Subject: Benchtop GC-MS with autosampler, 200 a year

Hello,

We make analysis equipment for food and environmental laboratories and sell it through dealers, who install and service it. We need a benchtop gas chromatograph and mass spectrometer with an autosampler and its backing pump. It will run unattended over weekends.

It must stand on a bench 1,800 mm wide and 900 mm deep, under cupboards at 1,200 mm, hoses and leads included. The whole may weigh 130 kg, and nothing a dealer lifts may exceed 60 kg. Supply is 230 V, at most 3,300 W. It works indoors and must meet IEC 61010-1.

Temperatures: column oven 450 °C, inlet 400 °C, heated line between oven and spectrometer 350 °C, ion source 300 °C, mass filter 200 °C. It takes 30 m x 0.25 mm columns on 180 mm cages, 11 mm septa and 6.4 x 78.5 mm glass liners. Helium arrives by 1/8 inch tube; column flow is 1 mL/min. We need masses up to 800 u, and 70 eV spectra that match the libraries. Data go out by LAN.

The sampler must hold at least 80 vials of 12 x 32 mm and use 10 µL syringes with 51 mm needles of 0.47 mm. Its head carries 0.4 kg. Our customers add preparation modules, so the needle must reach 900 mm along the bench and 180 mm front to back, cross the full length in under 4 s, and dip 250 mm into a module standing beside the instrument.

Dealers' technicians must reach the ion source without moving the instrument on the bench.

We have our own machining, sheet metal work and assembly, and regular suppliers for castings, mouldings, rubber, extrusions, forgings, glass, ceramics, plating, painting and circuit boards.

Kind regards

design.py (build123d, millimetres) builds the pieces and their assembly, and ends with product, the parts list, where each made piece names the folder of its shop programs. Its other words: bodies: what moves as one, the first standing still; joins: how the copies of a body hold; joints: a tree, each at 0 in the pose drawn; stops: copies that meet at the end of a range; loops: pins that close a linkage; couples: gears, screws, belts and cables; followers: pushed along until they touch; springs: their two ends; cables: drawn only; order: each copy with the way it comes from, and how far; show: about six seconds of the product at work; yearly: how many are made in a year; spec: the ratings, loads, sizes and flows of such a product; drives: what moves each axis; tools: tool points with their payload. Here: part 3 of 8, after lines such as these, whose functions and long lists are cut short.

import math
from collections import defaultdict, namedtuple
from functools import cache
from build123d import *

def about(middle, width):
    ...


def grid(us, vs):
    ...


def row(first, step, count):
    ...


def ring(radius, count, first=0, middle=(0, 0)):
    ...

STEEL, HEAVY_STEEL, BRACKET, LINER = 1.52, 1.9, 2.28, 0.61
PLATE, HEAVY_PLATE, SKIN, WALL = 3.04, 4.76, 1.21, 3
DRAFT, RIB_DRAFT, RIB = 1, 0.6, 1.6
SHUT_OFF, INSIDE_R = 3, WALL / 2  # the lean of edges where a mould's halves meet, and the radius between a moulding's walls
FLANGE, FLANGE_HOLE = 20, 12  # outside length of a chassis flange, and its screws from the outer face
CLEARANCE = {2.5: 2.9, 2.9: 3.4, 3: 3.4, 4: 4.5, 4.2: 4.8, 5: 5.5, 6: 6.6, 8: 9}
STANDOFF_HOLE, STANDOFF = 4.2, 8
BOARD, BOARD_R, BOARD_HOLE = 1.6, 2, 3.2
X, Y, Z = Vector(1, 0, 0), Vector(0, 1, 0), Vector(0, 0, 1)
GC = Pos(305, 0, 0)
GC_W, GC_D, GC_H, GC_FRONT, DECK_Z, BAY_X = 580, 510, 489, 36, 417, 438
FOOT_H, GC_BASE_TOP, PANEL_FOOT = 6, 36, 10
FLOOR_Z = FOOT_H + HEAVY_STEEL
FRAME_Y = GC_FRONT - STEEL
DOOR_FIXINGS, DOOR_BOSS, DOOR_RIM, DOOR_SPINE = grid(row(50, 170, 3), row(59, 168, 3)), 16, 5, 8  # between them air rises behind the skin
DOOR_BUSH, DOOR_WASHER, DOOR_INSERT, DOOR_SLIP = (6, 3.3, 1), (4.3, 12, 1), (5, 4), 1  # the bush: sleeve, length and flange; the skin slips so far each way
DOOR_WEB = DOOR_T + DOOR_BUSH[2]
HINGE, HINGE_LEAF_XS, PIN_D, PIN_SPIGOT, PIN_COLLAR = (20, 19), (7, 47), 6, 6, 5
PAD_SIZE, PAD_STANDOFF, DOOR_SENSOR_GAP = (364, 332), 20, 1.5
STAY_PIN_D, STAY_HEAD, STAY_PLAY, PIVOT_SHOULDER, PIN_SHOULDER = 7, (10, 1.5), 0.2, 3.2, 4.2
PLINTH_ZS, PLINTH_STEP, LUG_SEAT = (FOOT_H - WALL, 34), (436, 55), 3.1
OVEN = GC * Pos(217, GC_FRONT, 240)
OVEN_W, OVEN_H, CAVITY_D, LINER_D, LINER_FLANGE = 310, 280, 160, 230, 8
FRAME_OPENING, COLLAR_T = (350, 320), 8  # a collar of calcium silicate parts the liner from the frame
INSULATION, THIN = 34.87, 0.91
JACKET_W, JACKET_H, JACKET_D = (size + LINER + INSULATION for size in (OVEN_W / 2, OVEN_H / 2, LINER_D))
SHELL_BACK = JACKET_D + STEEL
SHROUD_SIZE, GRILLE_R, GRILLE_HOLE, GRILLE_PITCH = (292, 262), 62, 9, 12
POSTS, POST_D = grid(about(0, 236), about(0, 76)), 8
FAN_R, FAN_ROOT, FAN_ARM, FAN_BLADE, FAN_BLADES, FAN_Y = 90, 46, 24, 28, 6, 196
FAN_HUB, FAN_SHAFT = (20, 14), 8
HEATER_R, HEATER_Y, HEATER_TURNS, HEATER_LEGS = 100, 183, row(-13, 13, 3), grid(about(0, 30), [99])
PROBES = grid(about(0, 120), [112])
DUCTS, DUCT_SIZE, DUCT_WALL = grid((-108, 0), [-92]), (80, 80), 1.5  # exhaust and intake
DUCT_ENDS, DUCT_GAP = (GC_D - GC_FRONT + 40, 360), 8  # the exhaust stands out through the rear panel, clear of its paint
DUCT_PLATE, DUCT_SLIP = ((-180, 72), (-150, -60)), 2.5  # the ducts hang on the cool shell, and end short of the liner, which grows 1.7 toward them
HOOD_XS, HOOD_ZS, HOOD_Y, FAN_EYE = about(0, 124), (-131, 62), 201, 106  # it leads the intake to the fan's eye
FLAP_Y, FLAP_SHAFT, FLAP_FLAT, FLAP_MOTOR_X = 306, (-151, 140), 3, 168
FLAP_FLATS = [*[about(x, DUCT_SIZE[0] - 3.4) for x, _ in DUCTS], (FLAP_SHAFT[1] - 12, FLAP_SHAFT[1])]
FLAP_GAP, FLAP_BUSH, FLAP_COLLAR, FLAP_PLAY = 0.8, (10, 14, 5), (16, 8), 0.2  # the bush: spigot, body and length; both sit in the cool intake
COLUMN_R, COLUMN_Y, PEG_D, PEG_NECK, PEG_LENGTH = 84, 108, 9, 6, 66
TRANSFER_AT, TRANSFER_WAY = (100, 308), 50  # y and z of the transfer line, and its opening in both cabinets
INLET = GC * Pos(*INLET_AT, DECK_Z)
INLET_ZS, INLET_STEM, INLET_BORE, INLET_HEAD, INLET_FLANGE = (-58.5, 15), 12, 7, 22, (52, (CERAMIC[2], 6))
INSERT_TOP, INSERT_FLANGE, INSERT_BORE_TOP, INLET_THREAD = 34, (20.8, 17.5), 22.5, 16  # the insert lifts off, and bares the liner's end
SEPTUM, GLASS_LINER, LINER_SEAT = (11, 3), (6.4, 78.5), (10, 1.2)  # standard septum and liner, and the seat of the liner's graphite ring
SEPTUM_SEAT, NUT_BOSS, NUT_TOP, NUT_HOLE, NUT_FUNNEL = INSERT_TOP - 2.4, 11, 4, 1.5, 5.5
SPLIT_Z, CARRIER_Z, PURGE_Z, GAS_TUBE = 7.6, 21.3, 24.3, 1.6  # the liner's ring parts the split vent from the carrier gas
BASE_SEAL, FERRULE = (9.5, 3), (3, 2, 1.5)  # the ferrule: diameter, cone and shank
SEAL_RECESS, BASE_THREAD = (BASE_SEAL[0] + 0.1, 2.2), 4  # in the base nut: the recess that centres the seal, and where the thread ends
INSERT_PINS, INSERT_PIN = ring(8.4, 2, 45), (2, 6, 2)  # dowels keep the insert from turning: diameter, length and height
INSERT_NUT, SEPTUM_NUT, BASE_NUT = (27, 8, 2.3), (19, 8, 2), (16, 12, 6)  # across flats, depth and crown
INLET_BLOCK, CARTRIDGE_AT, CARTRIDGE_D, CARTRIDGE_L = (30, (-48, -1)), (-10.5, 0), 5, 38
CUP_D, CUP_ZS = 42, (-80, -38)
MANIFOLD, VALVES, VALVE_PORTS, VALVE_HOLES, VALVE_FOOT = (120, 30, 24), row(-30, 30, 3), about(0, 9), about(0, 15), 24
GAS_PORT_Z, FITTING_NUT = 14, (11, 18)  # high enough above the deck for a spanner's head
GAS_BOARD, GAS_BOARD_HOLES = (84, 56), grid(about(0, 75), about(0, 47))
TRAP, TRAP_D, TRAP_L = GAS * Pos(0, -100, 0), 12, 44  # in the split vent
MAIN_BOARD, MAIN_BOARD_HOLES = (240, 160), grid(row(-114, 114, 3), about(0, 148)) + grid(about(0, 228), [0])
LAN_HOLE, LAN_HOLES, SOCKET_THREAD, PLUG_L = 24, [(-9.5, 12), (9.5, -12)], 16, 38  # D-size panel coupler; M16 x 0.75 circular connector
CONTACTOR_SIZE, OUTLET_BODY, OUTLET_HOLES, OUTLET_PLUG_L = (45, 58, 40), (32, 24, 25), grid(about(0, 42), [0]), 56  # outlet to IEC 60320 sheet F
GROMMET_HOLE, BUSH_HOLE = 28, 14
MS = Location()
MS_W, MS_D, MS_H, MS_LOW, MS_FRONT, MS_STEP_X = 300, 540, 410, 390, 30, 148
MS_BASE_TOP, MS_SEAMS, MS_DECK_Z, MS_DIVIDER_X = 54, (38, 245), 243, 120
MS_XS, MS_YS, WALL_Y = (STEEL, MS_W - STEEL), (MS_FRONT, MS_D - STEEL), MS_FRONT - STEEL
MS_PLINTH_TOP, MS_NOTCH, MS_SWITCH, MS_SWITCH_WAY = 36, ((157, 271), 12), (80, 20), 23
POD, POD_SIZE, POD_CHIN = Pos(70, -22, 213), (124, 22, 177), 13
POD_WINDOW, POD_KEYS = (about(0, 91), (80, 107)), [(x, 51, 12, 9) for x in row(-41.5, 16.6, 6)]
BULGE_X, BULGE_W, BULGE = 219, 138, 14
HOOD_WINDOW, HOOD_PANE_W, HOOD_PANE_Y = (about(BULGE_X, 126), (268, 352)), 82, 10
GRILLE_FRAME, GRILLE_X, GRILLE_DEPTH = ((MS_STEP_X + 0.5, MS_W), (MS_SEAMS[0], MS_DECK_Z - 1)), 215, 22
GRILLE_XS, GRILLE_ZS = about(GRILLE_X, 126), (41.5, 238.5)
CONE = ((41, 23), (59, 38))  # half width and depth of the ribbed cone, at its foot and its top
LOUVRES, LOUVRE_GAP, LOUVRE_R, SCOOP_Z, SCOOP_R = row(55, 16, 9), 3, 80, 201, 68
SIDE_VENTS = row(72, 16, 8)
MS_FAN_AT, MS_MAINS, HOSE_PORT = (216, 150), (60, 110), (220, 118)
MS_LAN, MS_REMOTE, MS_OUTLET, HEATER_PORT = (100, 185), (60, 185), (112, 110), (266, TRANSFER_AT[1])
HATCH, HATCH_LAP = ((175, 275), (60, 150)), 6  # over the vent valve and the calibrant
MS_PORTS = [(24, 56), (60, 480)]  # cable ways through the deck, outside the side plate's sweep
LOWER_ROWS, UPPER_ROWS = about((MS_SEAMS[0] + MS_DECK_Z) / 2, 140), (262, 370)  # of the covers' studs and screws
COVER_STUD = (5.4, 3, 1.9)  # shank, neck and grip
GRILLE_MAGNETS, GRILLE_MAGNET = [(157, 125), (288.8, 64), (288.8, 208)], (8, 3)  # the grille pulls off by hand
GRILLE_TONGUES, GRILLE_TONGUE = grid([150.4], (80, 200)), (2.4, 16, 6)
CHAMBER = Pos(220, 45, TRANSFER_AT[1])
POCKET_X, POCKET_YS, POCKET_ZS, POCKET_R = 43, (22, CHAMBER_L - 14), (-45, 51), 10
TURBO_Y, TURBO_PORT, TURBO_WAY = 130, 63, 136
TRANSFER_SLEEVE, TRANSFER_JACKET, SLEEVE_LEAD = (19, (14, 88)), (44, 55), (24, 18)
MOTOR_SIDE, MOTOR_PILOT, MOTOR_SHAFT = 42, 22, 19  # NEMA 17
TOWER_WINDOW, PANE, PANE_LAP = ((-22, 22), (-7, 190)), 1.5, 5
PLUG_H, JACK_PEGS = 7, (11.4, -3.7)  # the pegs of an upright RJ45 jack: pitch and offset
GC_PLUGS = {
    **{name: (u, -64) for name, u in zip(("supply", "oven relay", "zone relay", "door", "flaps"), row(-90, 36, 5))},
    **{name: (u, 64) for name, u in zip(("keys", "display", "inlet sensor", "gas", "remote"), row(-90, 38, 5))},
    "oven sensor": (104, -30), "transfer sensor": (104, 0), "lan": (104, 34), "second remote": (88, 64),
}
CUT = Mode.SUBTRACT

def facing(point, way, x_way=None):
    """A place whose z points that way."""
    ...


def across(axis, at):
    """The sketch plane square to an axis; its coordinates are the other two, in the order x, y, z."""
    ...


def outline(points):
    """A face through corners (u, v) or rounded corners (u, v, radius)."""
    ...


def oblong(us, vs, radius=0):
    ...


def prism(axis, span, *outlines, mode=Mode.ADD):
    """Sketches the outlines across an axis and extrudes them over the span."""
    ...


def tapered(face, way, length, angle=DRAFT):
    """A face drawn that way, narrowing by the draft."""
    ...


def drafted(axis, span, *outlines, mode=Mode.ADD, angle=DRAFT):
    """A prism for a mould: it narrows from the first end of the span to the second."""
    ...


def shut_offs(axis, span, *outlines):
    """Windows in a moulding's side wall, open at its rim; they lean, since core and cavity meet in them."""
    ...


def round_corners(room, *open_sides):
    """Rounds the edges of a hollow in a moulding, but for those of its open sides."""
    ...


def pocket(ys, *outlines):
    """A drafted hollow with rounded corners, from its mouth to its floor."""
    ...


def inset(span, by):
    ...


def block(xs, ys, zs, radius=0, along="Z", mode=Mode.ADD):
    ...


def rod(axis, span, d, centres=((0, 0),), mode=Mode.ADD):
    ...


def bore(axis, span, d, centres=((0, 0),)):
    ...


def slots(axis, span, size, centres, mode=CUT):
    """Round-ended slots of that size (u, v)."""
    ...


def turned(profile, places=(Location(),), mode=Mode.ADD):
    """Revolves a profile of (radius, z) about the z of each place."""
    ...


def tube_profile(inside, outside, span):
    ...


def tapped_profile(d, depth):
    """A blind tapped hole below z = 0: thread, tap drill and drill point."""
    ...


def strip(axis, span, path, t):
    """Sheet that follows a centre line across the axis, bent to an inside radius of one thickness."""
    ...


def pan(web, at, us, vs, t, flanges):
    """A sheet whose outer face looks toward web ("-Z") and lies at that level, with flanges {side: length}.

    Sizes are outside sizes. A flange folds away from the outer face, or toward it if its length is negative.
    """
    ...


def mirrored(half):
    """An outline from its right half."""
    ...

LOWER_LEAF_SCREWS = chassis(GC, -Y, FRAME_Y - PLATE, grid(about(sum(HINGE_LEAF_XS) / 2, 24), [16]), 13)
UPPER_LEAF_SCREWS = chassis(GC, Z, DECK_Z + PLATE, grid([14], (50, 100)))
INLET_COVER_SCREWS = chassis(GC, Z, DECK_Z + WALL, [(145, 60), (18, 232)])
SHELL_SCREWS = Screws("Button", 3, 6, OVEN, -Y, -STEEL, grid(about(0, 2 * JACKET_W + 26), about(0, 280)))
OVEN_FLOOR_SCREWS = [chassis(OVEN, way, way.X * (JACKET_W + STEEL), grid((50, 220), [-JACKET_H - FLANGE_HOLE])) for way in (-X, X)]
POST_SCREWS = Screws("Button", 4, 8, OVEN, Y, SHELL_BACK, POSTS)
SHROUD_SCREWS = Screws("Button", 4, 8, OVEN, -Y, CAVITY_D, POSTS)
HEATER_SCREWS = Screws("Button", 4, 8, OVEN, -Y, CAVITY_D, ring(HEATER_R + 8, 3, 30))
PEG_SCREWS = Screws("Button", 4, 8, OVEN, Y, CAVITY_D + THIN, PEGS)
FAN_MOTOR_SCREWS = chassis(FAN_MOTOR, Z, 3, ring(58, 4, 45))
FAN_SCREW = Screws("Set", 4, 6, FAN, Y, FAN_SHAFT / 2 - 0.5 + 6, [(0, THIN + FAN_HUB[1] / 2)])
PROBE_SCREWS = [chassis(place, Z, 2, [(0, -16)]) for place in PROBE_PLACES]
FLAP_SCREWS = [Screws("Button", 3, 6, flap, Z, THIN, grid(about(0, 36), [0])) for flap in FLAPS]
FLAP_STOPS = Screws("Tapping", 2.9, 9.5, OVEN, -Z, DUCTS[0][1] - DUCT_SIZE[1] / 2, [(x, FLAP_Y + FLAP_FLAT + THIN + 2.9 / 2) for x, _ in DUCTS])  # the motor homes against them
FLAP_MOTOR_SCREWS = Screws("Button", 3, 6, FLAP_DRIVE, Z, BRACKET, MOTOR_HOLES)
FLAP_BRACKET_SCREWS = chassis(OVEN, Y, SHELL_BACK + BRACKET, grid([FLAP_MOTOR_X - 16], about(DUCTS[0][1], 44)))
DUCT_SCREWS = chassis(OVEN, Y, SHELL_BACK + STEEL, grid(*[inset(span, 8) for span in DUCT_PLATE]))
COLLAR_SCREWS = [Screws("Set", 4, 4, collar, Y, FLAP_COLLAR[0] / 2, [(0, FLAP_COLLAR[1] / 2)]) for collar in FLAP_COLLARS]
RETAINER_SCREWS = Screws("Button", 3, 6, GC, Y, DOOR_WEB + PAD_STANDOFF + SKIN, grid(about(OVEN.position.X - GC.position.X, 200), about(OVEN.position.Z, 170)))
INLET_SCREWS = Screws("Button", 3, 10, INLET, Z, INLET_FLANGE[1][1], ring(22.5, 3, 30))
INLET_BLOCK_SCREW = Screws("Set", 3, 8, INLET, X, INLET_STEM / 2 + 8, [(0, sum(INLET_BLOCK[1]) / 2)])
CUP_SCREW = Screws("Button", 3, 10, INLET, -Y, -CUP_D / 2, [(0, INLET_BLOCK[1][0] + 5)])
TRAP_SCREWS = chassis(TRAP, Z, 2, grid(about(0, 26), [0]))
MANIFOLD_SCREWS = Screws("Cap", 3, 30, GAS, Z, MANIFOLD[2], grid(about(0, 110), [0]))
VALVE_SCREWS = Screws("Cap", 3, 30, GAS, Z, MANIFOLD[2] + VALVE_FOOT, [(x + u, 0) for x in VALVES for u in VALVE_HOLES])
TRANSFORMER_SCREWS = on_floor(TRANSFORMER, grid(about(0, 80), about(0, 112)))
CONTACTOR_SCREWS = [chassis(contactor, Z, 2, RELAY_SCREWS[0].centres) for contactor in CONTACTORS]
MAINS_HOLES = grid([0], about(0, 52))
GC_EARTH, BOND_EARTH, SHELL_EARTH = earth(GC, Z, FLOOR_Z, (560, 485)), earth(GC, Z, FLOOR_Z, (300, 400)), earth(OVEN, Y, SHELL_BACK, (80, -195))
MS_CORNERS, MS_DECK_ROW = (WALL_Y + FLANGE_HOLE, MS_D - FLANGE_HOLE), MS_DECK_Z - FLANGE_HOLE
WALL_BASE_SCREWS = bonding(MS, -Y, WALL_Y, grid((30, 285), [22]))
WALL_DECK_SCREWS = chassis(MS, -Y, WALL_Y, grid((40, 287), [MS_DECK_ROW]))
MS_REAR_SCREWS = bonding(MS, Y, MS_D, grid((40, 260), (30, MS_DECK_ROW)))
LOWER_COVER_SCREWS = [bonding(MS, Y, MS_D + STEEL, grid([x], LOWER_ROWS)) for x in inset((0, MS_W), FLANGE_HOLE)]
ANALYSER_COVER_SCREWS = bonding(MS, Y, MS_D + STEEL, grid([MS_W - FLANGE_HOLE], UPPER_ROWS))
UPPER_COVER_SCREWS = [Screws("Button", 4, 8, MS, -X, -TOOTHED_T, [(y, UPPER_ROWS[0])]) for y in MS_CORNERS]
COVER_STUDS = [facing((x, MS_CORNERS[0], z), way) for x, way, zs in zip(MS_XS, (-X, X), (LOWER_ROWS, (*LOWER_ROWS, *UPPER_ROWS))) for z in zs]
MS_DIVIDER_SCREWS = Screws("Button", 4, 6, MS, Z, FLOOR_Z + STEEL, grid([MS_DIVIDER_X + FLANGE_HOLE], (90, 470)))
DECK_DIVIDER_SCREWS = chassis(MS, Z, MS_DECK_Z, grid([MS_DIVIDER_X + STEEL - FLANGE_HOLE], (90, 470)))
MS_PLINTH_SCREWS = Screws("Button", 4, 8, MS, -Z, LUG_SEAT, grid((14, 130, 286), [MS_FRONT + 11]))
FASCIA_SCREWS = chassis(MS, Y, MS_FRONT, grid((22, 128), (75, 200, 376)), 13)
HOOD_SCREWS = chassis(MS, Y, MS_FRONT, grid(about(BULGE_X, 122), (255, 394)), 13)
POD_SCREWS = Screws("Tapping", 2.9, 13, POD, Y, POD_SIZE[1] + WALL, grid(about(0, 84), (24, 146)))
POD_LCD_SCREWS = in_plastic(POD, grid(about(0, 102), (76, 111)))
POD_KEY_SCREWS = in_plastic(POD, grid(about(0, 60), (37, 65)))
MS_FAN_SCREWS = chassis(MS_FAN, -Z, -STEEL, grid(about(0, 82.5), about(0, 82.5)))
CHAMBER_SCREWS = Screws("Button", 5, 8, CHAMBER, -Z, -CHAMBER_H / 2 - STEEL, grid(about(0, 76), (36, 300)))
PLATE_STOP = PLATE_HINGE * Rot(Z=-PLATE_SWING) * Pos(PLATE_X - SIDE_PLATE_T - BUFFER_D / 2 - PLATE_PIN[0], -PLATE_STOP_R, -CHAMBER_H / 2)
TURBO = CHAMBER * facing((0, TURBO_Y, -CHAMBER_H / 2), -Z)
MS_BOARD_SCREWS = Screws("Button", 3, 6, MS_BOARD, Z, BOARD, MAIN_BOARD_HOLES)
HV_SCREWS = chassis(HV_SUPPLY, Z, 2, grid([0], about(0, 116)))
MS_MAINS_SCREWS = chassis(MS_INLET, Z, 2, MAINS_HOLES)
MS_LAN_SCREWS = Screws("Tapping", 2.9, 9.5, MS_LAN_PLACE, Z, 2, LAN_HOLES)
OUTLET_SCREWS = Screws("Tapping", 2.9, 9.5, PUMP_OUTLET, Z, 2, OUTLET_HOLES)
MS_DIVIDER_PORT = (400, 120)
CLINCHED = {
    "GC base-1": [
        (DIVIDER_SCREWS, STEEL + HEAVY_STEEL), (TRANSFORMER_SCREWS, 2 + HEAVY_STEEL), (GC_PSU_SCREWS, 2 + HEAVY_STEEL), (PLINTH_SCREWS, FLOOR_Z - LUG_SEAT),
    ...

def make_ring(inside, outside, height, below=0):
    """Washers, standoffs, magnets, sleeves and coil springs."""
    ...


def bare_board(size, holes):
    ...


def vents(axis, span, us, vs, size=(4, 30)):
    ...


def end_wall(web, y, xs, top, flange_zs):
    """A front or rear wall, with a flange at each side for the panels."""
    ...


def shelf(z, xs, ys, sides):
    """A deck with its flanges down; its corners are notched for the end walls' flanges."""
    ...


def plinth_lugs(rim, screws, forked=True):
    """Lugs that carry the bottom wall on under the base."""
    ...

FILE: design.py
def headed_pin(shoulder):
    """A pin of the stay: a spigot to press in, a shoulder to turn on, and a head."""
    r, spigot, (head, top) = STAY_PIN_D / 2, PIN_SPIGOT / 2 + 0.015, (STAY_HEAD[0] / 2, shoulder + STAY_HEAD[1])
    turned([(0, -3), (spigot - 0.3, -3), (spigot, -2.7), (spigot, 0), (r, 0), (r, shoulder), (head, shoulder), (head, top), (0, top)])


def make_stay_pivot():
    with BuildPart() as pin:
        headed_pin(PIVOT_SHOULDER)
    return pin.part


def make_stay_pin():
    with BuildPart() as pin:
        headed_pin(PIN_SHOULDER)
    return pin.part

def make_door_pad():
    x, _, z = (GC.inverse() * OVEN).position
    with BuildPart() as pad:
        block(about(x, PAD_SIZE[0]), (DOOR_WEB + HEAVY_STEEL, FRAME_Y), about(z, PAD_SIZE[1]), 14, "Y")
        fillet(pad.faces().sort_by(Axis.Y)[-1].edges(), 3)
        bore("Y", (DOOR_WEB + PAD_STANDOFF, FRAME_Y), 26, RETAINER_SCREWS.centres)
        bore("Y", (DOOR_WEB, DOOR_WEB + 6), DOOR_WASHER[1] + 2, DOOR_FIXINGS)
        RETAINER_SCREWS.hole(CLEARANCE[4], more=PAD_STANDOFF)
    return pad.part


@cache
def make_pad_retainer():
    return make_ring(CLEARANCE[3], 24, SKIN)


@cache
def make_lower_leaf():
    top = PLINTH_ZS[1]
    with BuildPart() as leaf:
        pan("+Z", top, HINGE_LEAF_XS, (10, FRAME_Y), PLATE, {"+Y": 26})
        bore("Z", (top - PLATE, top), PIN_SPIGOT, [HINGE])
        LOWER_LEAF_SCREWS.clear()
    return leaf.part


def make_upper_leaf():
    zs = (DECK_Z, DECK_Z + PLATE)
    with BuildPart() as leaf:
        block((HINGE_LEAF_XS[0], 28), (11, 108), zs, 5)
        bore("Z", zs, PIN_SPIGOT, [HINGE])
        UPPER_LEAF_SCREWS.clear()
    return leaf.part


@cache
def make_hinge_pin():
    r, spigot, top = PIN_D / 2, PIN_SPIGOT / 2 + 0.015, PIN_COLLAR + 6
    with BuildPart() as pin:
        turned([(0, -3), (spigot - 0.3, -3), (spigot, -2.7), (spigot, 0), (5, 0), (5, PIN_COLLAR), (r, PIN_COLLAR), (r, top - 0.8), (r - 0.8, top), (0, top)])
    return pin.part


# ---- Chromatograph: oven


def back_wall_holes(ys, duct):
    """What passes through liner, insulation and shell behind the oven."""
    bore("Y", ys, 14)
    bore("Y", ys, 9, HEATER_LEGS)
    bore("Y", ys, 5, PROBES)
    prism("Y", ys, *[oblong(about(x, DUCT_SIZE[0] + duct), about(z, DUCT_SIZE[1] + duct), 1) for x, z in DUCTS], mode=CUT)


def u_wrap(half, ys, zs, t, flange):
    """Two sides and a back round the oven, with flanges outward at the front."""
    side, (front, back) = half + t / 2, (y + t / 2 for y in ys)
    strip("Z", zs, mirrored([(half + flange, front), (side, front), (side, back)]), t)


def through_left_wall(xs, d):
    bore("X", xs, d, [(TRANSFER_AT[0] - GC_FRONT, TRANSFER_AT[1] - OVEN.position.Z)])


def through_roof(zs, d):
    bore("Z", zs, d, [tuple((OVEN.inverse() * INLET).position)[:2]])


def make_oven_liner():
    with BuildPart() as liner:
        u_wrap(OVEN_W / 2, (COLLAR_T, LINER_D), about(0, OVEN_H + 2 * LINER), LINER, LINER_FLANGE)
        back_wall_holes(about(LINER_D, 4), -6)
        bore("Y", about(LINER_D, 4), POST_D + 0.5, POSTS)
        through_left_wall(about(-OVEN_W / 2, 4), 16)  # the column's union passes it
    return liner.part


def liner_pan(web, z):
    pan(web, z, about(0, OVEN_W), (COLLAR_T, LINER_D), LINER, dict.fromkeys(("-X", "+X", "+Y"), 9))


def make_liner_floor():
    with BuildPart() as floor:
        liner_pan("-Z", -OVEN_H / 2 - LINER)
    return floor.part


def make_liner_roof():
    with BuildPart() as roof:
        liner_pan("+Z", OVEN_H / 2 + LINER)
        through_roof(about(OVEN_H / 2, 4), INLET_BLOCK[0] + 2)
    return roof.part


def make_intake_hood():
    with BuildPart() as hood:
        pan("-Y", HOOD_Y, HOOD_XS, HOOD_ZS, THIN, dict.fromkeys(("-X", "+X", "-Z", "+Z"), LINER_D - HOOD_Y))
        bore("Y", (HOOD_Y, HOOD_Y + THIN), FAN_EYE)
    return hood.part


def make_oven_collar():
    with BuildPart() as collar:
        block(about(0, 2 * JACKET_W), (0, COLLAR_T), about(0, 2 * JACKET_H), 2, "Y")
        block(about(0, FRAME_OPENING[0] - 0.4), (-STEEL, 0), about(0, FRAME_OPENING[1] - 0.4), 4, "Y")
        block(about(0, OVEN_W), (-STEEL, COLLAR_T), about(0, OVEN_H), 4, "Y", CUT)
    return collar.part


def make_insulation_wrap():
    ys = (COLLAR_T + LINER, LINER_D + LINER)
    with BuildPart() as wrap:
        block(about(0, 2 * JACKET_W), ys, about(0, 2 * JACKET_H), 2, "Y")
        block(about(0, OVEN_W + 2 * LINER), ys, about(0, OVEN_H + 2 * LINER), mode=CUT)
        through_left_wall((-JACKET_W, 0), TRANSFER_SLEEVE[0] + 1)
        through_roof((0, JACKET_H), INLET_BLOCK[0] + 1)
        through_roof((JACKET_H - 4, JACKET_H), INLET_FLANGE[0] + 2)
        for screws in (*OVEN_FLOOR_SCREWS, INLET_COVER_SCREWS):
            screws.hole(6, OVEN, more=1)
    return wrap.part


def make_insulation_back():
    ys = (LINER_D + LINER, JACKET_D)
    with BuildPart() as board:
        prism("Z", about(0, 2 * JACKET_H), mirrored([(JACKET_W, ys[0]), (JACKET_W, ys[1], 2)]))
        back_wall_holes(ys, 0.6)
        bore("Y", ys, POST_D + 0.5, POSTS)
        for screws in (FAN_MOTOR_SCREWS, FLAP_BRACKET_SCREWS, DUCT_SCREWS, *PROBE_SCREWS):
            screws.hole(6, OVEN, more=1)
    return board.part


def make_oven_shell():
    low = FLOOR_Z - OVEN.position.Z
    with BuildPart() as shell:
        u_wrap(JACKET_W, (0, JACKET_D), (low, JACKET_H), STEEL, FLANGE)
        block(about(0, GC_W), (0, 2 * STEEL), (low, low + GC_BASE_TOP - 4), mode=CUT)
        block(about(0, GC_W), (0, 8), (low, low + 6), mode=CUT)
        back_wall_holes(about(JACKET_D, 4), 2)
        through_left_wall(about(-JACKET_W, 4), 30)
        for screws in (POST_SCREWS, *OVEN_FLOOR_SCREWS):
            screws.clear()
        for screws in (FAN_MOTOR_SCREWS, FLAP_BRACKET_SCREWS, DUCT_SCREWS, *PROBE_SCREWS):
            screws.tap(OVEN)
        for screws in (SHELL_SCREWS, SHELL_EARTH):
            screws.clinch()
        bore("Y", about(JACKET_D, 4), 16, [(123, -205)])
    return shell.part


def make_oven_floor():
    with BuildPart() as floor:
        pan("+Z", -JACKET_H, about(0, 2 * JACKET_W), (4, JACKET_D - 2), STEEL, {"-X": FLANGE, "+X": FLANGE})
        for screws in OVEN_FLOOR_SCREWS:
            screws.tap()
    return floor.part


@cache
def make_shroud_post():
    length = JACKET_D - CAVITY_D - THIN
    with BuildPart() as post:
        rod("Z", (0, length), POST_D)
        chamfer(post.edges().filter_by(GeomType.CIRCLE), 0.4)
        turned(tapped_profile(4, 8.5), [Rot(X=180), Pos(Z=length)], CUT)
    return post.part


def make_shroud():
    rise = GRILLE_PITCH * math.sin(math.radians(60))
    mesh = [(GRILLE_PITCH * (i + j % 2 / 2), rise * j) for i, j in grid(range(-6, 7), range(-6, 7))]
    with BuildPart() as shroud:
        pan("-Y", CAVITY_D, about(0, SHROUD_SIZE[0]), about(0, SHROUD_SIZE[1]), THIN, dict.fromkeys(("-X", "+X", "-Z", "+Z"), 14))
        bore("Y", (CAVITY_D, CAVITY_D + THIN), GRILLE_HOLE, [p for p in mesh if math.hypot(*p) < GRILLE_R])
        for screws in (SHROUD_SCREWS, HEATER_SCREWS, PEG_SCREWS):
            screws.clear()
    return shroud.part


def make_oven_heater():
    lugs, face = [(x, -z) for x, z in HEATER_SCREWS.centres], CAVITY_D + THIN - HEATER_Y
    with BuildPart() as heater:
        turned([(HEATER_R + r, z) for r, z in ring(3.6, 8, 22.5)], [Pos(Z=z) for z in HEATER_TURNS])
        rod("Z", (HEATER_TURNS[-1], SHELL_BACK + 22 - HEATER_Y), 6.5, [(x, -z) for x, z in HEATER_LEGS])
        rod("Z", (face, HEATER_TURNS[-1] + 2), 12, lugs)
        bore("Z", (face, face + 10), 4, lugs)
    return heater.part


def make_fan_motor():
    with BuildPart() as motor:
        turned([(FAN_SHAFT / 2 + 0.1, 22), (16, 22), (16, 28), (45, 28, 5), (45, 112, 8), (18, 112), (18, 118), (0, 118), (0, 110), (FAN_SHAFT / 2 + 0.1, 110)])
        bore("Z", (44, 96), 51)
        for place in PolarLocations(0, 4, 45):
            add(place * Pos(36, -8, 0) * Solid.make_box(28, 16, 3))
            add(place * Pos(36, -8, 0) * Solid.make_box(6, 16, 34))
        block((-66, -40), about(0, 40), (50, 95), 3)  # terminal box with the run capacitor
        FAN_MOTOR_SCREWS.clear()
    return motor.part


def make_fan_rotor():
    tip = FAN_Y - THIN - FAN_HUB[1] - SHELL_BACK
    with BuildPart() as rotor:
        rod("Z", (tip, 109.9), FAN_SHAFT)
        rod("Z", (44.1, 95.9), 50)
        block(about(0, 8), (-5, 0.5 - FAN_SHAFT / 2), (tip, tip + 16), mode=CUT)  # flat for the set screw
    return rotor.part


def make_impeller():
    half = FAN_ARM / 2
    with BuildPart() as arm:
        block((0, FAN_R), (-half, half), (0, THIN))
        strip("X", (FAN_ROOT, FAN_R), [(half, THIN / 2), (half + 1.5 * THIN, THIN / 2), (half + 1.5 * THIN, FAN_BLADE)], THIN)
    with BuildPart() as impeller:
        rod("Z", (0, THIN), 52)
        with PolarLocations(0, FAN_BLADES):
            add(arm.part)
        bore("Z", (0, THIN), 14.1)
    return impeller.part


def make_fan_hub():
    r, top = FAN_HUB[0] / 2, THIN + FAN_HUB[1]
    with BuildPart() as hub:
        turned([(FAN_SHAFT / 2 + 0.015, -2), (6.6, -2), (7, -1.6), (7, THIN), (r, THIN), (r, top - 0.5), (r - 0.5, top), (FAN_SHAFT / 2 + 0.015, top)])
        bore("Y", (0, r), 4, FAN_SCREW.centres)
    return hub.part


@cache
def make_probe():
    with BuildPart() as probe:
        rod("Z", (-75, 0), 3)
        rod("Z", (0, 18), 12)
        slots("Z", (0, 2), (12, 30), [(0, -8)], Mode.ADD)
        bore("Z", (0, 2), CLEARANCE[4.2], [(0, -16)])
    return probe.part


def duct_tube(end, hole):
    """A length of box section from behind the liner, with holes for the flap's shaft and its stop."""
    ys = (LINER_D + LINER + DUCT_SLIP, end)
    block(about(0, DUCT_SIZE[0]), ys, about(0, DUCT_SIZE[1]), 2 * DUCT_WALL, "Y")
    block(about(0, DUCT_SIZE[0] - 2 * DUCT_WALL), ys, about(0, DUCT_SIZE[1] - 2 * DUCT_WALL), DUCT_WALL, "Y", CUT)
    bore("X", about(0, DUCT_SIZE[0]), hole, [(FLAP_Y, 0)])
    FLAP_STOPS.tap(OVEN * Pos(DUCTS[0][0], 0, DUCTS[0][1]))


def make_duct():
    with BuildPart() as duct:
        duct_tube(DUCT_ENDS[0], 9.5)  # the shaft runs clear of the hot exhaust
    return duct.part


def make_intake_duct():
    with BuildPart() as duct:
        duct_tube(DUCT_ENDS[1], FLAP_BUSH[0])
    return duct.part


def make_duct_plate():
    (xs, zs), ys = DUCT_PLATE, (SHELL_BACK, SHELL_BACK + STEEL)
    with BuildPart() as plate:
        block(xs, ys, zs, 4, "Y")
        prism("Y", ys, *[oblong(about(x, DUCT_SIZE[0] + 0.2), about(z, DUCT_SIZE[1] + 0.2), 2 * DUCT_WALL) for x, z in DUCTS], mode=CUT)
        DUCT_SCREWS.clear()
    return plate.part


@cache
def make_flap_bush():
    spigot, body, length = FLAP_BUSH
    with BuildPart() as bush:
        rod("Z", (-DUCT_WALL, 0), spigot)
        rod("Z", (0, length), body)
        bore("Z", (-DUCT_WALL, length), 8.1)
    return bush.part


@cache
def make_flap_collar():
    d, length = FLAP_COLLAR
    with BuildPart() as collar:
        turned(tube_profile(8, d, (0, length)))
        bore("Y", (0, d / 2), 4, COLLAR_SCREWS[0].centres)
    return collar.part


def make_flap_shaft():
    with BuildPart() as shaft:
        rod("X", FLAP_SHAFT, 8)
        for xs in FLAP_FLATS:
            block(xs, (FLAP_FLAT, 4), about(0, 8), mode=CUT)
        bore("Y", about(0, 8), 3, [(x + u, 0) for x, _ in DUCTS for u, _ in FLAP_SCREWS[0].centres])
    return shaft.part


@cache
def make_flap():
    with BuildPart() as flap:
        block(*[about(0, side - 2 * (DUCT_WALL + FLAP_GAP)) for side in DUCT_SIZE], (0, THIN), 1.5)
        FLAP_SCREWS[0].clear()
    return flap.part


def make_flap_bracket():
    z = DUCTS[0][1]
    with BuildPart() as bracket:
        pan("+X", FLAP_MOTOR_X, (SHELL_BACK, FLAP_Y + 23), about(z, 60), BRACKET, {"-Y": 25})
        bore("X", about(FLAP_MOTOR_X, 6), MOTOR_PILOT + 0.4, [(FLAP_Y, z)])
        FLAP_MOTOR_SCREWS.clear(OVEN)
        FLAP_BRACKET_SCREWS.clear()
    return bracket.part


def make_coupling():
    with BuildPart() as coupling:
        turned([(2.5, 0), (8, 0), (8, 30), (4, 30), (4, 17), (2.5, 17)])
        for z in (11, 18):
            turned(tube_profile(12, 16, about(z, 0.6)), mode=CUT)
        bore("Y", (0, 8), 4, [(0, 5), (0, 24)])
    return coupling.part


@cache
def make_column_peg():
    r, neck, seat = PEG_D / 2, PEG_NECK / 2, about(CAVITY_D - COLUMN_Y, 19)
    with BuildPart() as peg:
        turned([(0, 0), (r, 0), (r, seat[0]), (neck, seat[0]), (neck, seat[1]), (r, seat[1]), (r, PEG_LENGTH - 1), (r - 1, PEG_LENGTH), (0, PEG_LENGTH)])
        turned(tapped_profile(4, 8.5), [Rot(X=180)], CUT)
    return peg.part


def make_column():
    with BuildPart() as column:
        for z in about(0, 16):
            turned(oblong((COLUMN_R, COLUMN_R + 2), about(z, 2), 0.6))
        turned(oblong((COLUMN_R + 3, COLUMN_R + 8), about(0, 11), 2))
        rod("Z", about(0, 17), 2.4, ring(COLUMN_R + 2.4, 8))
    return column.part


# ---- Chromatograph: inlet and gas module


def make_inlet_body():
    (low, top), stem, head, hole, (rim, (under, over)), (seat, depth) = INLET_ZS, INLET_STEM / 2, INLET_HEAD / 2, INLET_BORE / 2, INLET_FLANGE, LINER_SEAT
    bead = [(hole + 0.4, low), (5, low + 0.6), (5, low + 1), (stem, low + 2)]  # a land 0.4 wide bites into the gold seal
    outside = [(stem, under), (rim / 2, under), (rim / 2, over), (head - 1, over), (head - 1, 10), (head, 10), (head, top - 0.6), (head - 0.6, top)]
    with BuildPart() as body:
        turned([*bead, *outside, (seat / 2, top), (seat / 2, top - depth), (hole, top - depth), (hole, low)])
        bore("Y", (0, head), GAS_TUBE, [(0, SPLIT_Z)])
        bore("Z", (top - INSERT_PIN[1] + INSERT_PIN[2] - 1, top), INSERT_PIN[0], INSERT_PINS)
        INLET_SCREWS.clear()
    return body.part


def make_inlet_insert():
    low, top, (flange, shoulder), neck, seat = INLET_ZS[1], INSERT_TOP, INSERT_FLANGE, INLET_THREAD / 2, SEPTUM[0] / 2 + 0.05
    outside = [(flange / 2, low), (flange / 2, shoulder), (neck - 0.8, shoulder), (neck - 0.8, top - 8), (neck, top - 8), (neck, top - 4.2), (neck - 1, top - 3.2), (neck - 1, top)]
    inside = [(seat, top), (seat, SEPTUM_SEAT), (1, SEPTUM_SEAT), (1, INSERT_BORE_TOP), (INLET_BORE / 2, INSERT_BORE_TOP), (INLET_BORE / 2, low)]  # it backs the septum up to the needle's way
    with BuildPart() as insert:
        turned(outside + inside)
        bore("Y", (0, neck), GAS_TUBE, [(0, CARRIER_Z)])
        bore("X", (0, neck), GAS_TUBE, [(0, PURGE_Z)])
        bore("Z", (low, shoulder), INSERT_PIN[0] + 0.2, INSERT_PINS)
    return insert.part


def cap_nut(thread, flats, depth, crown, hole):
    """A hexagon nut closed by a crown with a hole; z = 0 is the crown's inner face, and the thread lies below."""
    core = (thread - 1) / 2
    prism("Z", (-depth, crown), ring(flats / math.sqrt(3), 6))
    turned([(0, crown), (hole / 2, crown), (hole / 2, 0), (core, 0), (core, -2.5), (thread / 2, -2.5), (thread / 2, -depth), (0, -depth)], mode=CUT)


def make_insert_nut():
    with BuildPart() as nut:
        cap_nut(INLET_HEAD, *INSERT_NUT, INLET_THREAD + 0.5)
    return nut.part


def make_septum_nut():
    with BuildPart() as nut:
        rod("Z", (0, NUT_TOP), NUT_BOSS)  # the needle guide centres on it
        cap_nut(INLET_THREAD, *SEPTUM_NUT, NUT_HOLE)
        turned([(0, 0), (NUT_HOLE / 2, 0), (NUT_HOLE / 2, NUT_TOP - (NUT_FUNNEL - NUT_HOLE) / 2), (NUT_FUNNEL / 2, NUT_TOP), (0, NUT_TOP)], mode=CUT)  # funnel for the needle
    return nut.part


def make_base_nut():
    (flats, depth, crown), (recess, floor), thread, core = BASE_NUT, SEAL_RECESS, INLET_STEM / 2, (INLET_STEM - 1) / 2
    seat = [(recess / 2, 0), (recess / 2, 0.6 * (core - recess / 2) - floor), (core, -floor)]  # the drill's cone leads the seal in
    with BuildPart() as nut:
        prism("Z", (-depth, crown), ring(flats / math.sqrt(3), 6))
        turned([(0, crown), (2.5, crown), (2.5, 0), *seat, (core, -BASE_THREAD), (thread, -BASE_THREAD), (thread, -depth), (0, -depth)], mode=CUT)
    return nut.part


@cache
def make_dowel(d, length):
    with BuildPart() as dowel:
        rod("Z", (0, length), d)
        chamfer(dowel.edges().filter_by(GeomType.CIRCLE), d / 10)
    return dowel.part


def make_base_seal():
    (d, t), (wide, cone, _) = BASE_SEAL, FERRULE
    with BuildPart() as seal:
        turned([(wide / 2, 0), (d / 2, 0), (d / 2, t), (0.4, t), (0.4, cone)])
        for size in ((INLET_BORE - 0.1, 0.8), (0.8, INLET_BORE - 0.1)):
            slots("Z", (t - 0.4, t), size, [(0, 0)])  # the split flow passes under the liner by this cross
    return seal.part


def make_column_ferrule():
    d, cone, shank = FERRULE
    with BuildPart() as ferrule:
        turned([(0.25, -shank), (d / 2, -shank), (d / 2, 0), (0.4, cone), (0.25, cone)])
    return ferrule.part


def make_column_nut():
    with BuildPart() as nut:
        rod("Z", (-6, 0), 5)
        prism("Z", (-11, -6), ring(4.6, 6))
        bore("Z", (-11, 0), 0.8)
    return nut.part


def make_inlet_cup():
    (low, top), (d, (foot, _)) = CUP_ZS, INLET_BLOCK
    with BuildPart() as cup:
        turned([(1.5, low), (CUP_D / 2, low, 4), (CUP_D / 2, top), (d / 2 + 0.1, top), (d / 2 + 0.1, foot), (10, foot), (10, low + 4), (1.5, low + 4)])
        block(about(0, 2), (0, CUP_D), (low, foot), mode=CUT)  # it goes on past the column
        CUP_SCREW.clear()
    return cup.part


def make_inlet_block():
    d, zs = INLET_BLOCK
    with BuildPart() as heater:
        turned(tube_profile(INLET_STEM + 0.1, d, zs))
        bore("Z", (zs[1] - CARTRIDGE_L, zs[1]), CARTRIDGE_D + 0.1, [CARTRIDGE_AT])
        bore("X", (0, d / 2), 3, INLET_BLOCK_SCREW.centres)
        bore("Y", (-d / 2, 0), 3, CUP_SCREW.centres)
    return heater.part


def make_manifold():
    length, width, height = MANIFOLD
    with BuildPart() as manifold:
        block(about(0, length), about(0, width), (0, height), 2)
        bore("Z", (height - 1.2, height), 6.2, grid(VALVES, VALVE_PORTS))
        bore("Z", (GAS_PORT_Z, height), 2, grid(VALVES, VALVE_PORTS))
        for side in (-1, 1):
            mouths = [facing((x, side * width / 2, GAS_PORT_Z), side * Y) for x in VALVES]
            turned([(0, 0), (2.5, 0), (2.5, -6), (2.1, -6), (2.1, -12), (0, -13.3)], mouths, CUT)
        MANIFOLD_SCREWS.clear()
        VALVE_SCREWS.tap_blind()
    return manifold.part


@cache
def make_gas_valve():
    with BuildPart() as valve:
        block(about(0, 26), about(0, 26), (0, VALVE_FOOT), 2)  # it stands upright, and leaves the nuts free
        block(about(0, 8.5), about(0, 26), (VALVE_FOOT, VALVE_FOOT + 16), 1)
        bore("Z", (0, 5), 2, grid([0], VALVE_PORTS))
        bore("Z", (0, VALVE_FOOT), CLEARANCE[3], grid(VALVE_HOLES, [0]))
    return valve.part


@cache
def make_tube_fitting(tube):
    start, end = FITTING_NUT
    with BuildPart() as fitting:
        rod("Z", (-5, end), 5)
        prism("Z", (0, start - 3), ring(4.6, 6))
        prism("Z", FITTING_NUT, ring(4.6, 6))
        bore("Z", (-5, end), tube / 2)
        bore("Z", (start + 1, end), tube)
    return fitting.part


def make_split_trap():
    with BuildPart() as trap:
        block(about(0, 36), about(0, 12), (0, 2), 3)
        block(about(0, 6), about(0, 12), (2, GAS_PORT_Z))
        rod("Y", about(0, TRAP_L - 12), TRAP_D, [(0, GAS_PORT_Z)])
        prism("Y", about(0, TRAP_L), ring(4.6, 6, 0, (0, GAS_PORT_Z)))
        bore("Y", about(0, TRAP_L), GAS_TUBE, [(0, GAS_PORT_Z)])
        TRAP_SCREWS.clear()
    return trap.part


def make_gas_board():
    return bare_board(GAS_BOARD, GAS_BOARD_HOLES)


# ---- Electrics of both cabinets


def main_board(plugs):
    u, v = plugs["lan"]
    return bare_board(MAIN_BOARD, MAIN_BOARD_HOLES + grid(about(u, JACK_PEGS[0]), [v + JACK_PEGS[1]]))


def make_gc_board():
    return main_board(GC_PLUGS)


def make_transformer():
    with BuildPart() as transformer:
        block(about(0, 100), about(0, 128), (0, 2), 4)
        block(about(0, 108), about(0, 56), (2, 92))
        block(about(0, 66), about(0, 96), (16, 78), 12)
        TRANSFORMER_SCREWS.clear()
    return transformer.part


@cache
def make_module(size, holes):
    """A bought box on a flanged foot, with a terminal strip at one end."""
    width, length, height = size
    us, vs = zip(*holes)
    with BuildPart() as module:
        block(about(0, width), (min(vs) - 6, max(vs) + 6), (0, 2), 3)
        block(about(0, width), about(0, length), (2, height), 2, "Y")
        block(about(0, width - 12), (length / 2 - 12, length / 2), (height - 10, height), mode=CUT)
        vents("Z", (height - 0.8, height), row(10 - width / 2, 7, int(width - 14) // 7), [-6], (3, length - 34))
        bore("Z", (0, 2), CLEARANCE[4.2], holes)
    return module.part


@cache
def make_mains_inlet():
    with BuildPart() as inlet:
        slots("Z", (0, 2), (36, 66), [(0, 0)], Mode.ADD)
        block(about(0, 30), about(0, 40), (-42, 3), 2)
        block(about(0, 24), about(0, 30), (-14, 3), 2, mode=CUT)
        prism("Z", (-14, -2), *[oblong(about(x, 5), about(y, 2)) for x, y in ((-5, -7), (-5, 7), (5, 0))])
        bore("Z", (0, 2), CLEARANCE[4.2], MAINS_HOLES)
    return inlet.part


def make_pump_outlet():
    width, height, depth = OUTLET_BODY
    with BuildPart() as outlet:
        slots("Z", (0, 2), (52, 30), [(0, 0)], Mode.ADD)
        block(about(0, width), about(0, height), (-depth, 3), 2)
        block(about(0, 26), about(0, 19), (-14, 3), 3, mode=CUT)
        bore("Z", (0, 2), CLEARANCE[2.9], OUTLET_HOLES)
    return outlet.part


def make_pump_plug():
    width, height, _ = OUTLET_BODY
    with BuildPart() as plug:
        block(about(0, 26.04), about(0, 19.04), (-13, 3), 3)
        block(about(0, width), about(0, height), (3, 36), 5)
        turned([(0, 36), (7, 36), (5, OUTLET_PLUG_L), (0, OUTLET_PLUG_L)])
    return plug.part


@cache
def make_lan_socket():
    with BuildPart() as socket:
        block(about(0, 26), about(0, 31), (0, 2), 3.5)
        rod("Z", (-32, 0), LAN_HOLE - 0.4)
        for zs in ((-12, 2), (-32, -18)):
            block(about(0, 11.8), about(0, 8.4), zs, mode=CUT)  # RJ45
        bore("Z", (0, 2), CLEARANCE[2.9], LAN_HOLES)
    return socket.part


@cache
def make_panel_socket():
    r = SOCKET_THREAD / 2
    with BuildPart() as socket:
        turned([(0, -10), (r, -10), (r, 0), (r + 2, 0), (r + 2, 2), (r, 2), (r, 10), (0, 10)])
    return socket.part


@cache
def make_panel_plug():
    r = SOCKET_THREAD / 2
    with BuildPart() as plug:
        turned([(0, 10), (r, 10), (r, 3), (r + 1.25, 3), (r + 1.25, 16), (r + 0.5, 16), (r + 0.5, 31), (5, PLUG_L), (0, PLUG_L)])
    return plug.part


@cache
def make_grommet(hole, wall, way):
    r, lip = hole / 2, min(3, hole / 4.5)
    with BuildPart() as grommet:
        turned([(way / 2, -lip), (r - 0.5, -lip), (r + 0.8, 0), (r, 0), (r, wall), (r + lip, wall), (r + lip, wall + 2, 0.8), (way / 2, wall + 2)])
    return grommet.part


def make_cable_bush():
    r = BUSH_HOLE / 2
    with BuildPart() as bush:
        turned([(r - 1.3, -5), (r - 0.5, -5), (r - 0.2, -4), (r - 0.2, -STEEL), (r, -1), (r, 0), (r + 1.5, 0), (r + 1.5, 1.2, 0.5), (r - 1.3, 1.2, 0.5)])
    return bush.part


# ---- Spectrometer: chassis and covers


def make_ms_base():
    with BuildPart() as base:
        pan("-Z", FOOT_H, MS_XS, MS_YS, HEAVY_STEEL, dict.fromkeys(("-X", "+X", "-Y", "+Y"), MS_BASE_TOP - FOOT_H))
        for screws in (WALL_BASE_SCREWS, MS_REAR_SCREWS):
            screws.tap(MS)
        for screws, _ in CLINCHED["MS base-1"]:
            screws.clinch(MS)
        bore("Y", about(MS_FRONT, 6), BUSH_HOLE, [(MS_SWITCH[0], MS_SWITCH_WAY)])
    return base.part


def ms_end_wall(web, y):
    end_wall(web, y, MS_XS, MS_H - STEEL, (MS_BASE_TOP + 2, MS_LOW - 6))
    block((0, MS_STEP_X + 2 * STEEL), about(y, 4), (MS_LOW - STEEL, MS_H), mode=CUT)


def make_ms_front_wall():
    ys = (WALL_Y, MS_FRONT)
    with BuildPart() as wall:
        ms_end_wall("-Y", WALL_Y)
        for screws in (WALL_BASE_SCREWS, WALL_DECK_SCREWS, FASCIA_SCREWS, HOOD_SCREWS, MS_FAN_SCREWS):
            screws.clear(MS)
        UPPER_COVER_SCREWS[0].clinch()
        turned(tube_profile(0, COVER_STUD[0], (-STEEL, 0)), COVER_STUDS, CUT)
        for u in row(-38.5, 7, 12):
            slots("Y", ys, (5, 2 * round(math.sqrt(44**2 - u**2))), [(MS_FAN_AT[0] + u, MS_FAN_AT[1])])  # they guard the fan while the grille is off
        slots("Y", ys, (GRILLE_TONGUE[0] + 0.6, GRILLE_TONGUE[1] + 0.6), GRILLE_TONGUES)
        bore("Y", ys, 60, [(CHAMBER.position.X, CHAMBER.position.Z)])
        bore("Y", ys, BUSH_HOLE, [(MS_SWITCH[0], MS_SWITCH_WAY)])
        bore("Y", ys, 24, [(POD.position.X, 300)])
    return wall.part


def make_ms_rear_panel():
    ys = (MS_YS[1], MS_D)
    with BuildPart() as panel:
        ms_end_wall("+Y", MS_D)
        MS_REAR_SCREWS.clear()
        for screws in (MS_MAINS_SCREWS, MS_LAN_SCREWS, OUTLET_SCREWS, ANALYSER_COVER_SCREWS, *LOWER_COVER_SCREWS):
            screws.tap(MS)
        for screws, _ in CLINCHED["MS rear panel-1"]:
            screws.clinch()
        block(about(MS_OUTLET[0], OUTLET_BODY[0] + 0.5), ys, about(MS_OUTLET[1], OUTLET_BODY[1] + 0.5), 1, "Y", CUT)
        block(about(MS_MAINS[0], 31), ys, about(MS_MAINS[1], 41), 1, "Y", CUT)
        bore("Y", ys, GROMMET_HOLE, [HOSE_PORT])
        bore("Y", ys, LAN_HOLE, [MS_LAN])
        bore("Y", ys, SOCKET_THREAD + 0.2, [MS_REMOTE])
        bore("Y", ys, 12.2, [HEATER_PORT])
        vents("Y", ys, row(150, 12, 11), (180, 345))
        vents("Y", ys, row(150, 12, 9), [300])
    return panel.part


def make_ms_deck():
    zs = (MS_DECK_Z - STEEL, MS_DECK_Z)
    with BuildPart() as deck:
        shelf(MS_DECK_Z, MS_XS, MS_YS, ("-X", "+X", "-Y", "+Y"))
        for screws in (WALL_DECK_SCREWS, MS_REAR_SCREWS, HV_SCREWS):
            screws.tap(MS)
        for screws in (DECK_DIVIDER_SCREWS, CHAMBER_SCREWS):
            screws.clear(MS)
        bore("Z", zs, TURBO_WAY, [tuple(TURBO.position)[:2]])
        bore("Z", zs, GROMMET_HOLE, MS_PORTS)
        bore("Z", zs, 3, [tuple(PLATE_STOP.position)[:2]])
    return deck.part

def make_ms_divider():
    with BuildPart() as divider:
        pan("-X", MS_DIVIDER_X, (70, 490), (FLOOR_Z, MS_DECK_Z - STEEL), STEEL, {"-Z": FLANGE, "+Z": -FLANGE})
        MS_DIVIDER_SCREWS.clear()
        for screws in (DECK_DIVIDER_SCREWS, CONTACTOR_SCREWS[1]):
            screws.tap(MS)
        MS_BOARD_SCREWS.hole(STANDOFF_HOLE, MS, more=STANDOFF)
        bore("X", about(MS_DIVIDER_X, 4), GROMMET_HOLE, [MS_DIVIDER_PORT])
    return divider.part


def sliding_side(x, zs, rows):
    """A side that slides forward under two studs; a flange round the rear panel takes its screws, where a driver reaches them."""
    back, neck = MS_D + STEEL / 2, COVER_STUD[1] + 0.4
    strip("Z", zs, [(x, WALL_Y), (x, back), (x + math.copysign(FLANGE, MS_W / 2 - x), back)], STEEL)
    for z in rows:
        low, high = about(z, neck)
        prism("X", about(x, STEEL), [(WALL_Y, low - 1), (WALL_Y + 3, low), (MS_CORNERS[0] + 3, low, neck / 2), (MS_CORNERS[0] + 3, high, neck / 2), (WALL_Y + 3, high), (WALL_Y, high + 1)], mode=CUT)


@cache
def make_cover_stud():
    shank, neck, grip = COVER_STUD
    foot = [(0, -STEEL - 0.4), (shank / 2 + 0.5, -STEEL - 0.4), (shank / 2 + 0.5, -STEEL), (shank / 2, -STEEL), (shank / 2, 0)]
    with BuildPart() as stud:
        turned([*foot, (neck / 2, 0), (neck / 2, grip), (shank / 2 - 0.1, grip), (shank / 2 - 0.1, grip + 1, 0.6), (0, grip + 1)])
    return stud.part


@cache
def make_lower_cover():
    with BuildPart() as cover:
        sliding_side(STEEL / 2, (MS_SEAMS[0], MS_DECK_Z), LOWER_ROWS)
        LOWER_COVER_SCREWS[0].clear()
    return cover.part


def make_upper_cover():
    side, top, lip = STEEL / 2, MS_LOW - STEEL / 2, MS_D + 1.5 * STEEL
    with BuildPart() as cover:
        strip("Y", (WALL_Y, MS_D), [(side, MS_SEAMS[1]), (side, top), (MS_STEP_X + 2 * STEEL - 0.3, top)], STEEL)  # its edge tucks under the analyser cover
        strip("X", inset((0, MS_STEP_X), 8), [(MS_D, top), (lip, top), (lip, MS_LOW - 12)], STEEL)
        for screw in UPPER_COVER_SCREWS:
            screw.clear()
    return cover.part


def make_analyser_cover():
    (y, z), left, right, top = TRANSFER_AT, MS_STEP_X + STEEL / 2, MS_W - STEEL / 2, MS_H - STEEL / 2
    with BuildPart() as cover:
        sliding_side(right, (MS_SEAMS[1], MS_LOW), UPPER_ROWS)
        strip("Y", (WALL_Y, MS_D - STEEL), [(left, MS_LOW + 0.9), (left, top), (right, top), (right, MS_LOW)], STEEL)
        slots("X", about(MS_W, 4), (200, TRANSFER_WAY), [(y + TRANSFER_WAY / 2 - 100, z)])  # it draws off rearward past the transfer line
        block(*HATCH, about(MS_H, 4), mode=CUT)
        ANALYSER_COVER_SCREWS.clear()
    return cover.part


def make_analyser_hatch():
    xs, ys = (inset(span, 0.5) for span in HATCH)
    with BuildPart() as hatch:
        pan("+Z", MS_H + STEEL, xs, ys, STEEL, {"-Y": 10, "+Y": 10})
        block(inset(HATCH[0], -HATCH_LAP), inset(ys, 2 * STEEL + 1), (MS_H, MS_H + STEEL), 2)  # it lies on these ears
        bore("Z", (MS_H, MS_H + STEEL), 18, [(xs[0] + 20, ys[1] - 24)])  # for a finger
    return hatch.part


# ---- Spectrometer: front


def ms_plinth_skin(wall=0):
    (left, right), (low, top), (a, b), high, edge = inset((0, MS_W), wall), inset((PLINTH_ZS[0], MS_PLINTH_TOP), wall), inset(MS_NOTCH[0], -wall), MS_NOTCH[1] + wall, 0 if wall else 4
    with BuildPart() as skin:
        drafted("Y", (WALL_Y, wall), [(left, low, edge), (a, low), (a, high, 3 + wall), (b, high, 3 + wall), (b, low), (right, low, edge), (right, top), (left, top)])
        if wall:
            round_corners(skin, Y)
    return skin.part


def make_ms_plinth():
    with BuildPart() as plinth:
        add(ms_plinth_skin())
        add(ms_plinth_skin(WALL), mode=CUT)
        plinth_lugs(WALL_Y, MS_PLINTH_SCREWS)
        bore("Y", (0, WALL), 12.3, [MS_SWITCH])
    return plinth.part


def fascia_skin(wall=0):
    with BuildPart() as skin:
        drafted("Y", (WALL_Y, wall), oblong(inset((0, MS_STEP_X - 0.2), wall), inset((MS_SEAMS[0] - 1, MS_LOW), wall)))
        fillet(skin.faces().sort_by(Axis.Y)[0].edges().sort_by(Axis.X)[0], 7 - wall)
        if wall:
            round_corners(skin, Y)
    return skin.part


def make_fascia():
    with BuildPart() as fascia:
        add(fascia_skin())
        add(fascia_skin(WALL), mode=CUT)
        FASCIA_SCREWS.bosses(STEEL, MS_FRONT - WALL + 1)
        POD_SCREWS.hole(CLEARANCE[2.9], MS)
        bore("Y", (0, WALL), 24, [(POD.position.X, 300)])
    return fascia.part


def pod_skin(wall=0):
    width, depth, height = POD_SIZE
    half = width / 2 - wall
    with BuildSketch(across("Y", depth)) as face:
        with BuildLine():
            ThreePointArc((-half, POD_CHIN + wall), (0, wall), (half, POD_CHIN + wall))
            Polyline((half, POD_CHIN + wall), (half, height - wall), (-half, height - wall), (-half, POD_CHIN + wall))
        make_face()
        fillet(face.vertices(), 8 - wall)
    with BuildPart() as skin:
        add(tapered(face.sketch.face(), -Y, depth - wall))
        fillet(skin.faces().sort_by(Axis.Y)[0].edges(), 4 - wall)
    return skin.part


def make_pod():
    with BuildPart() as pod:
        add(pod_skin())
        add(pod_skin(WALL), mode=CUT)
        POD_SCREWS.bosses(WALL, POD_SIZE[1] + 1)
        for screws in (POD_LCD_SCREWS, POD_KEY_SCREWS):
            screws.bosses(BOARD, 10.5)
        prism("Y", (0, WALL), oblong(*POD_WINDOW, 2), mode=CUT)
        key_holes(POD_KEYS)
    return pod.part


def make_pod_keys():
    return key_mat(about(0, 102), (42, 60), POD_KEYS)


def hood_skin(wall=0):
    """A bulging front, with a window at the bottom of a splayed recess."""
    (a, b), (reveal, opening), floor = inset(about(BULGE_X, BULGE_W), wall / 5), HOOD_WINDOW, HOOD_PANE_Y + wall * 5 / 6
    splay = (reveal[1] - reveal[0] - HOOD_PANE_W) / (HOOD_PANE_Y + 2)
    with BuildSketch() as plan:
        with BuildLine():
            ThreePointArc((a, wall), (BULGE_X, wall - BULGE), (b, wall))
            Polyline((b, wall), (MS_W, wall), (MS_W, WALL_Y), (MS_STEP_X, WALL_Y), (MS_STEP_X, wall), (a, wall))
        make_face()
    with BuildPart() as skin:
        drafted("Y", (WALL_Y, -BULGE - 1), oblong(inset((MS_STEP_X + 0.2, MS_W), wall), inset((MS_DECK_Z, MS_H), wall)))
        extrude(plan.sketch, MS_H, dir=Z, mode=Mode.INTERSECT)
        for depth in (0, 30):
            with BuildSketch(across("Y", floor - depth)):
                add(outline(oblong(about(BULGE_X, HOOD_PANE_W + 2 * wall + splay * depth), inset(opening, -wall - depth / 30))))
        loft(mode=CUT)
        if wall:
            round_corners(skin, Y)
    return skin.part


def make_hood():
    with BuildPart() as hood:
        add(hood_skin())
        add(hood_skin(WALL), mode=CUT)
        HOOD_SCREWS.bosses(STEEL, MS_FRONT + 2, sunk=3.5)
        add(hood_skin(), mode=Mode.INTERSECT)
        block(about(BULGE_X, HOOD_PANE_W), (HOOD_PANE_Y, HOOD_PANE_Y + WALL), HOOD_WINDOW[1], mode=CUT)
    return hood.part


def make_hood_pane():
    seat = HOOD_PANE_Y + WALL * 5 / 6
    with BuildPart() as pane:
        block(about(BULGE_X, HOOD_PANE_W + 2 * WALL), (seat, seat + PANE), inset(HOOD_WINDOW[1], -WALL), 2, "Y")
    return pane.part


def grille_cone(wall):
    """The front half of an elliptic cone that stands in the grille's recess."""
    with BuildPart() as cone:
        for z, (half, depth) in zip(GRILLE_ZS, CONE):
            with BuildSketch(Plane.XY.offset(z)):
                with Locations((GRILLE_X, GRILLE_DEPTH + WALL)):
                    Ellipse(half - wall, depth - wall)
        loft()
        block((0, MS_W), (GRILLE_DEPTH + WALL, 80), GRILLE_ZS, mode=CUT)
    return cone.part


def sagging(inside, outside, angle=DRAFT):
    """The lower half of a ring about y, which widens toward the front; its lowest point is the origin."""
    depth = CONE[1][1] + 2
    flare = depth * math.tan(math.radians(angle))
    with BuildPart() as ring:
        turned([(inside, 0), (outside, 0), (outside + flare, depth), (max(inside - flare, 0), depth)], [facing((0, 0, outside), -Y)])
        block(about(0, 3 * outside), (-depth, 0), (outside, 3 * outside), mode=CUT)
    return ring.part


def round_cone_foot(part):
    """Rounds the edge in which the cone meets the grille's lower wall."""
    low = part.edges().filter_by_position(Axis.Z, GRILLE_ZS[0], GRILLE_ZS[0] + 1)
    fillet(low.filter_by(GeomType.BSPLINE).sort_by(SortBy.LENGTH)[-1], INSIDE_R)


def grille_skin():
    with BuildPart() as ribs:
        add(grille_cone(0))
        add([Pos(GRILLE_X, GRILLE_DEPTH, z) * sagging(LOUVRE_R - LOUVRE_GAP, LOUVRE_R) for z in LOUVRES], mode=CUT)
        add(grille_cone(WALL))
        add(Pos(GRILLE_X, GRILLE_DEPTH, SCOOP_Z) * sagging(0, SCOOP_R, SHUT_OFF), mode=CUT)
    with BuildPart() as skin:
        drafted("Y", (WALL_Y, 0), oblong(*GRILLE_FRAME, 2))
        add(pocket((0, GRILLE_DEPTH), oblong(GRILLE_XS, GRILLE_ZS)), mode=CUT)
        add(ribs.part)
        round_cone_foot(skin)
    return skin.part


def magnet_boss(place, height):
    """A cored boss with a seat for a magnet."""
    (d, t), slope = GRILLE_MAGNET, math.tan(math.radians(RIB_DRAFT))
    seat, outside, core = d / 2 + 0.05, d / 2 + 1.5, d / 2 - 0.5
    turned([(0, 0), (outside, 0), (outside + slope * (height + 1), -height - 1), (0, -height - 1)], [place])
    turned([(0, 0), (seat, 0), (seat, -t), (core, -t), (core - slope * (height - t), -height), (0, -height)], [place], CUT)


def grille_vents():
    right = GRILLE_XS[1]
    return shut_offs("Y", (WALL_Y, 6), *[oblong((right - 2, right + WALL + 2), about(z, 7)) for z in SIDE_VENTS])


def make_grille():
    (xs, zs), right, (thick, wide, reach) = GRILLE_FRAME, GRILLE_XS[1], GRILLE_TONGUE
    opening = inset(GRILLE_XS, 0.3), inset(GRILLE_ZS, 0.3)
    with BuildPart() as hollow:
        add(grille_cone(WALL))
        add(pocket((WALL_Y, GRILLE_DEPTH + WALL), oblong(opening[0], zs)))
        drafted("Y", (WALL_Y, -CONE[1][1]), oblong(*opening), mode=Mode.INTERSECT)
        round_cone_foot(hollow)
    with BuildPart() as grille:
        add(grille_skin())
        add(hollow.part, mode=CUT)
        add(pocket((WALL_Y, WALL), oblong((right + WALL - 0.4, xs[1] - WALL), inset(zs, WALL))), mode=CUT)
        add(grille_vents(), mode=CUT)
        for (x, z), floor in zip(GRILLE_MAGNETS, (GRILLE_DEPTH + WALL, WALL, WALL)):
            magnet_boss(facing((x, WALL_Y, z), Y), WALL_Y - floor)
        drafted("Y", (WALL_Y, WALL_Y + reach), *[oblong(about(x, thick), about(z, wide), 1.1) for x, z in GRILLE_TONGUES])
    return grille.part


def make_air_filter():
    with BuildPart() as foam:
        block(inset(GRILLE_XS, 0.5), (GRILLE_DEPTH + WALL, WALL_Y), inset(GRILLE_ZS, 0.5), 3, "Y")
        MS_FAN_SCREWS.cut(tube_profile(0, 10, (0, 5)), MS)
        bore("Y", (GRILLE_DEPTH + WALL, WALL_Y), GRILLE_MAGNET[0] + 5, GRILLE_MAGNETS[:1])
    return foam.part


# ---- Spectrometer: vacuum chamber


def round_pocket(offset):
    return oblong(inset(POCKET_YS, -offset), inset(POCKET_ZS, -offset), POCKET_R + offset)
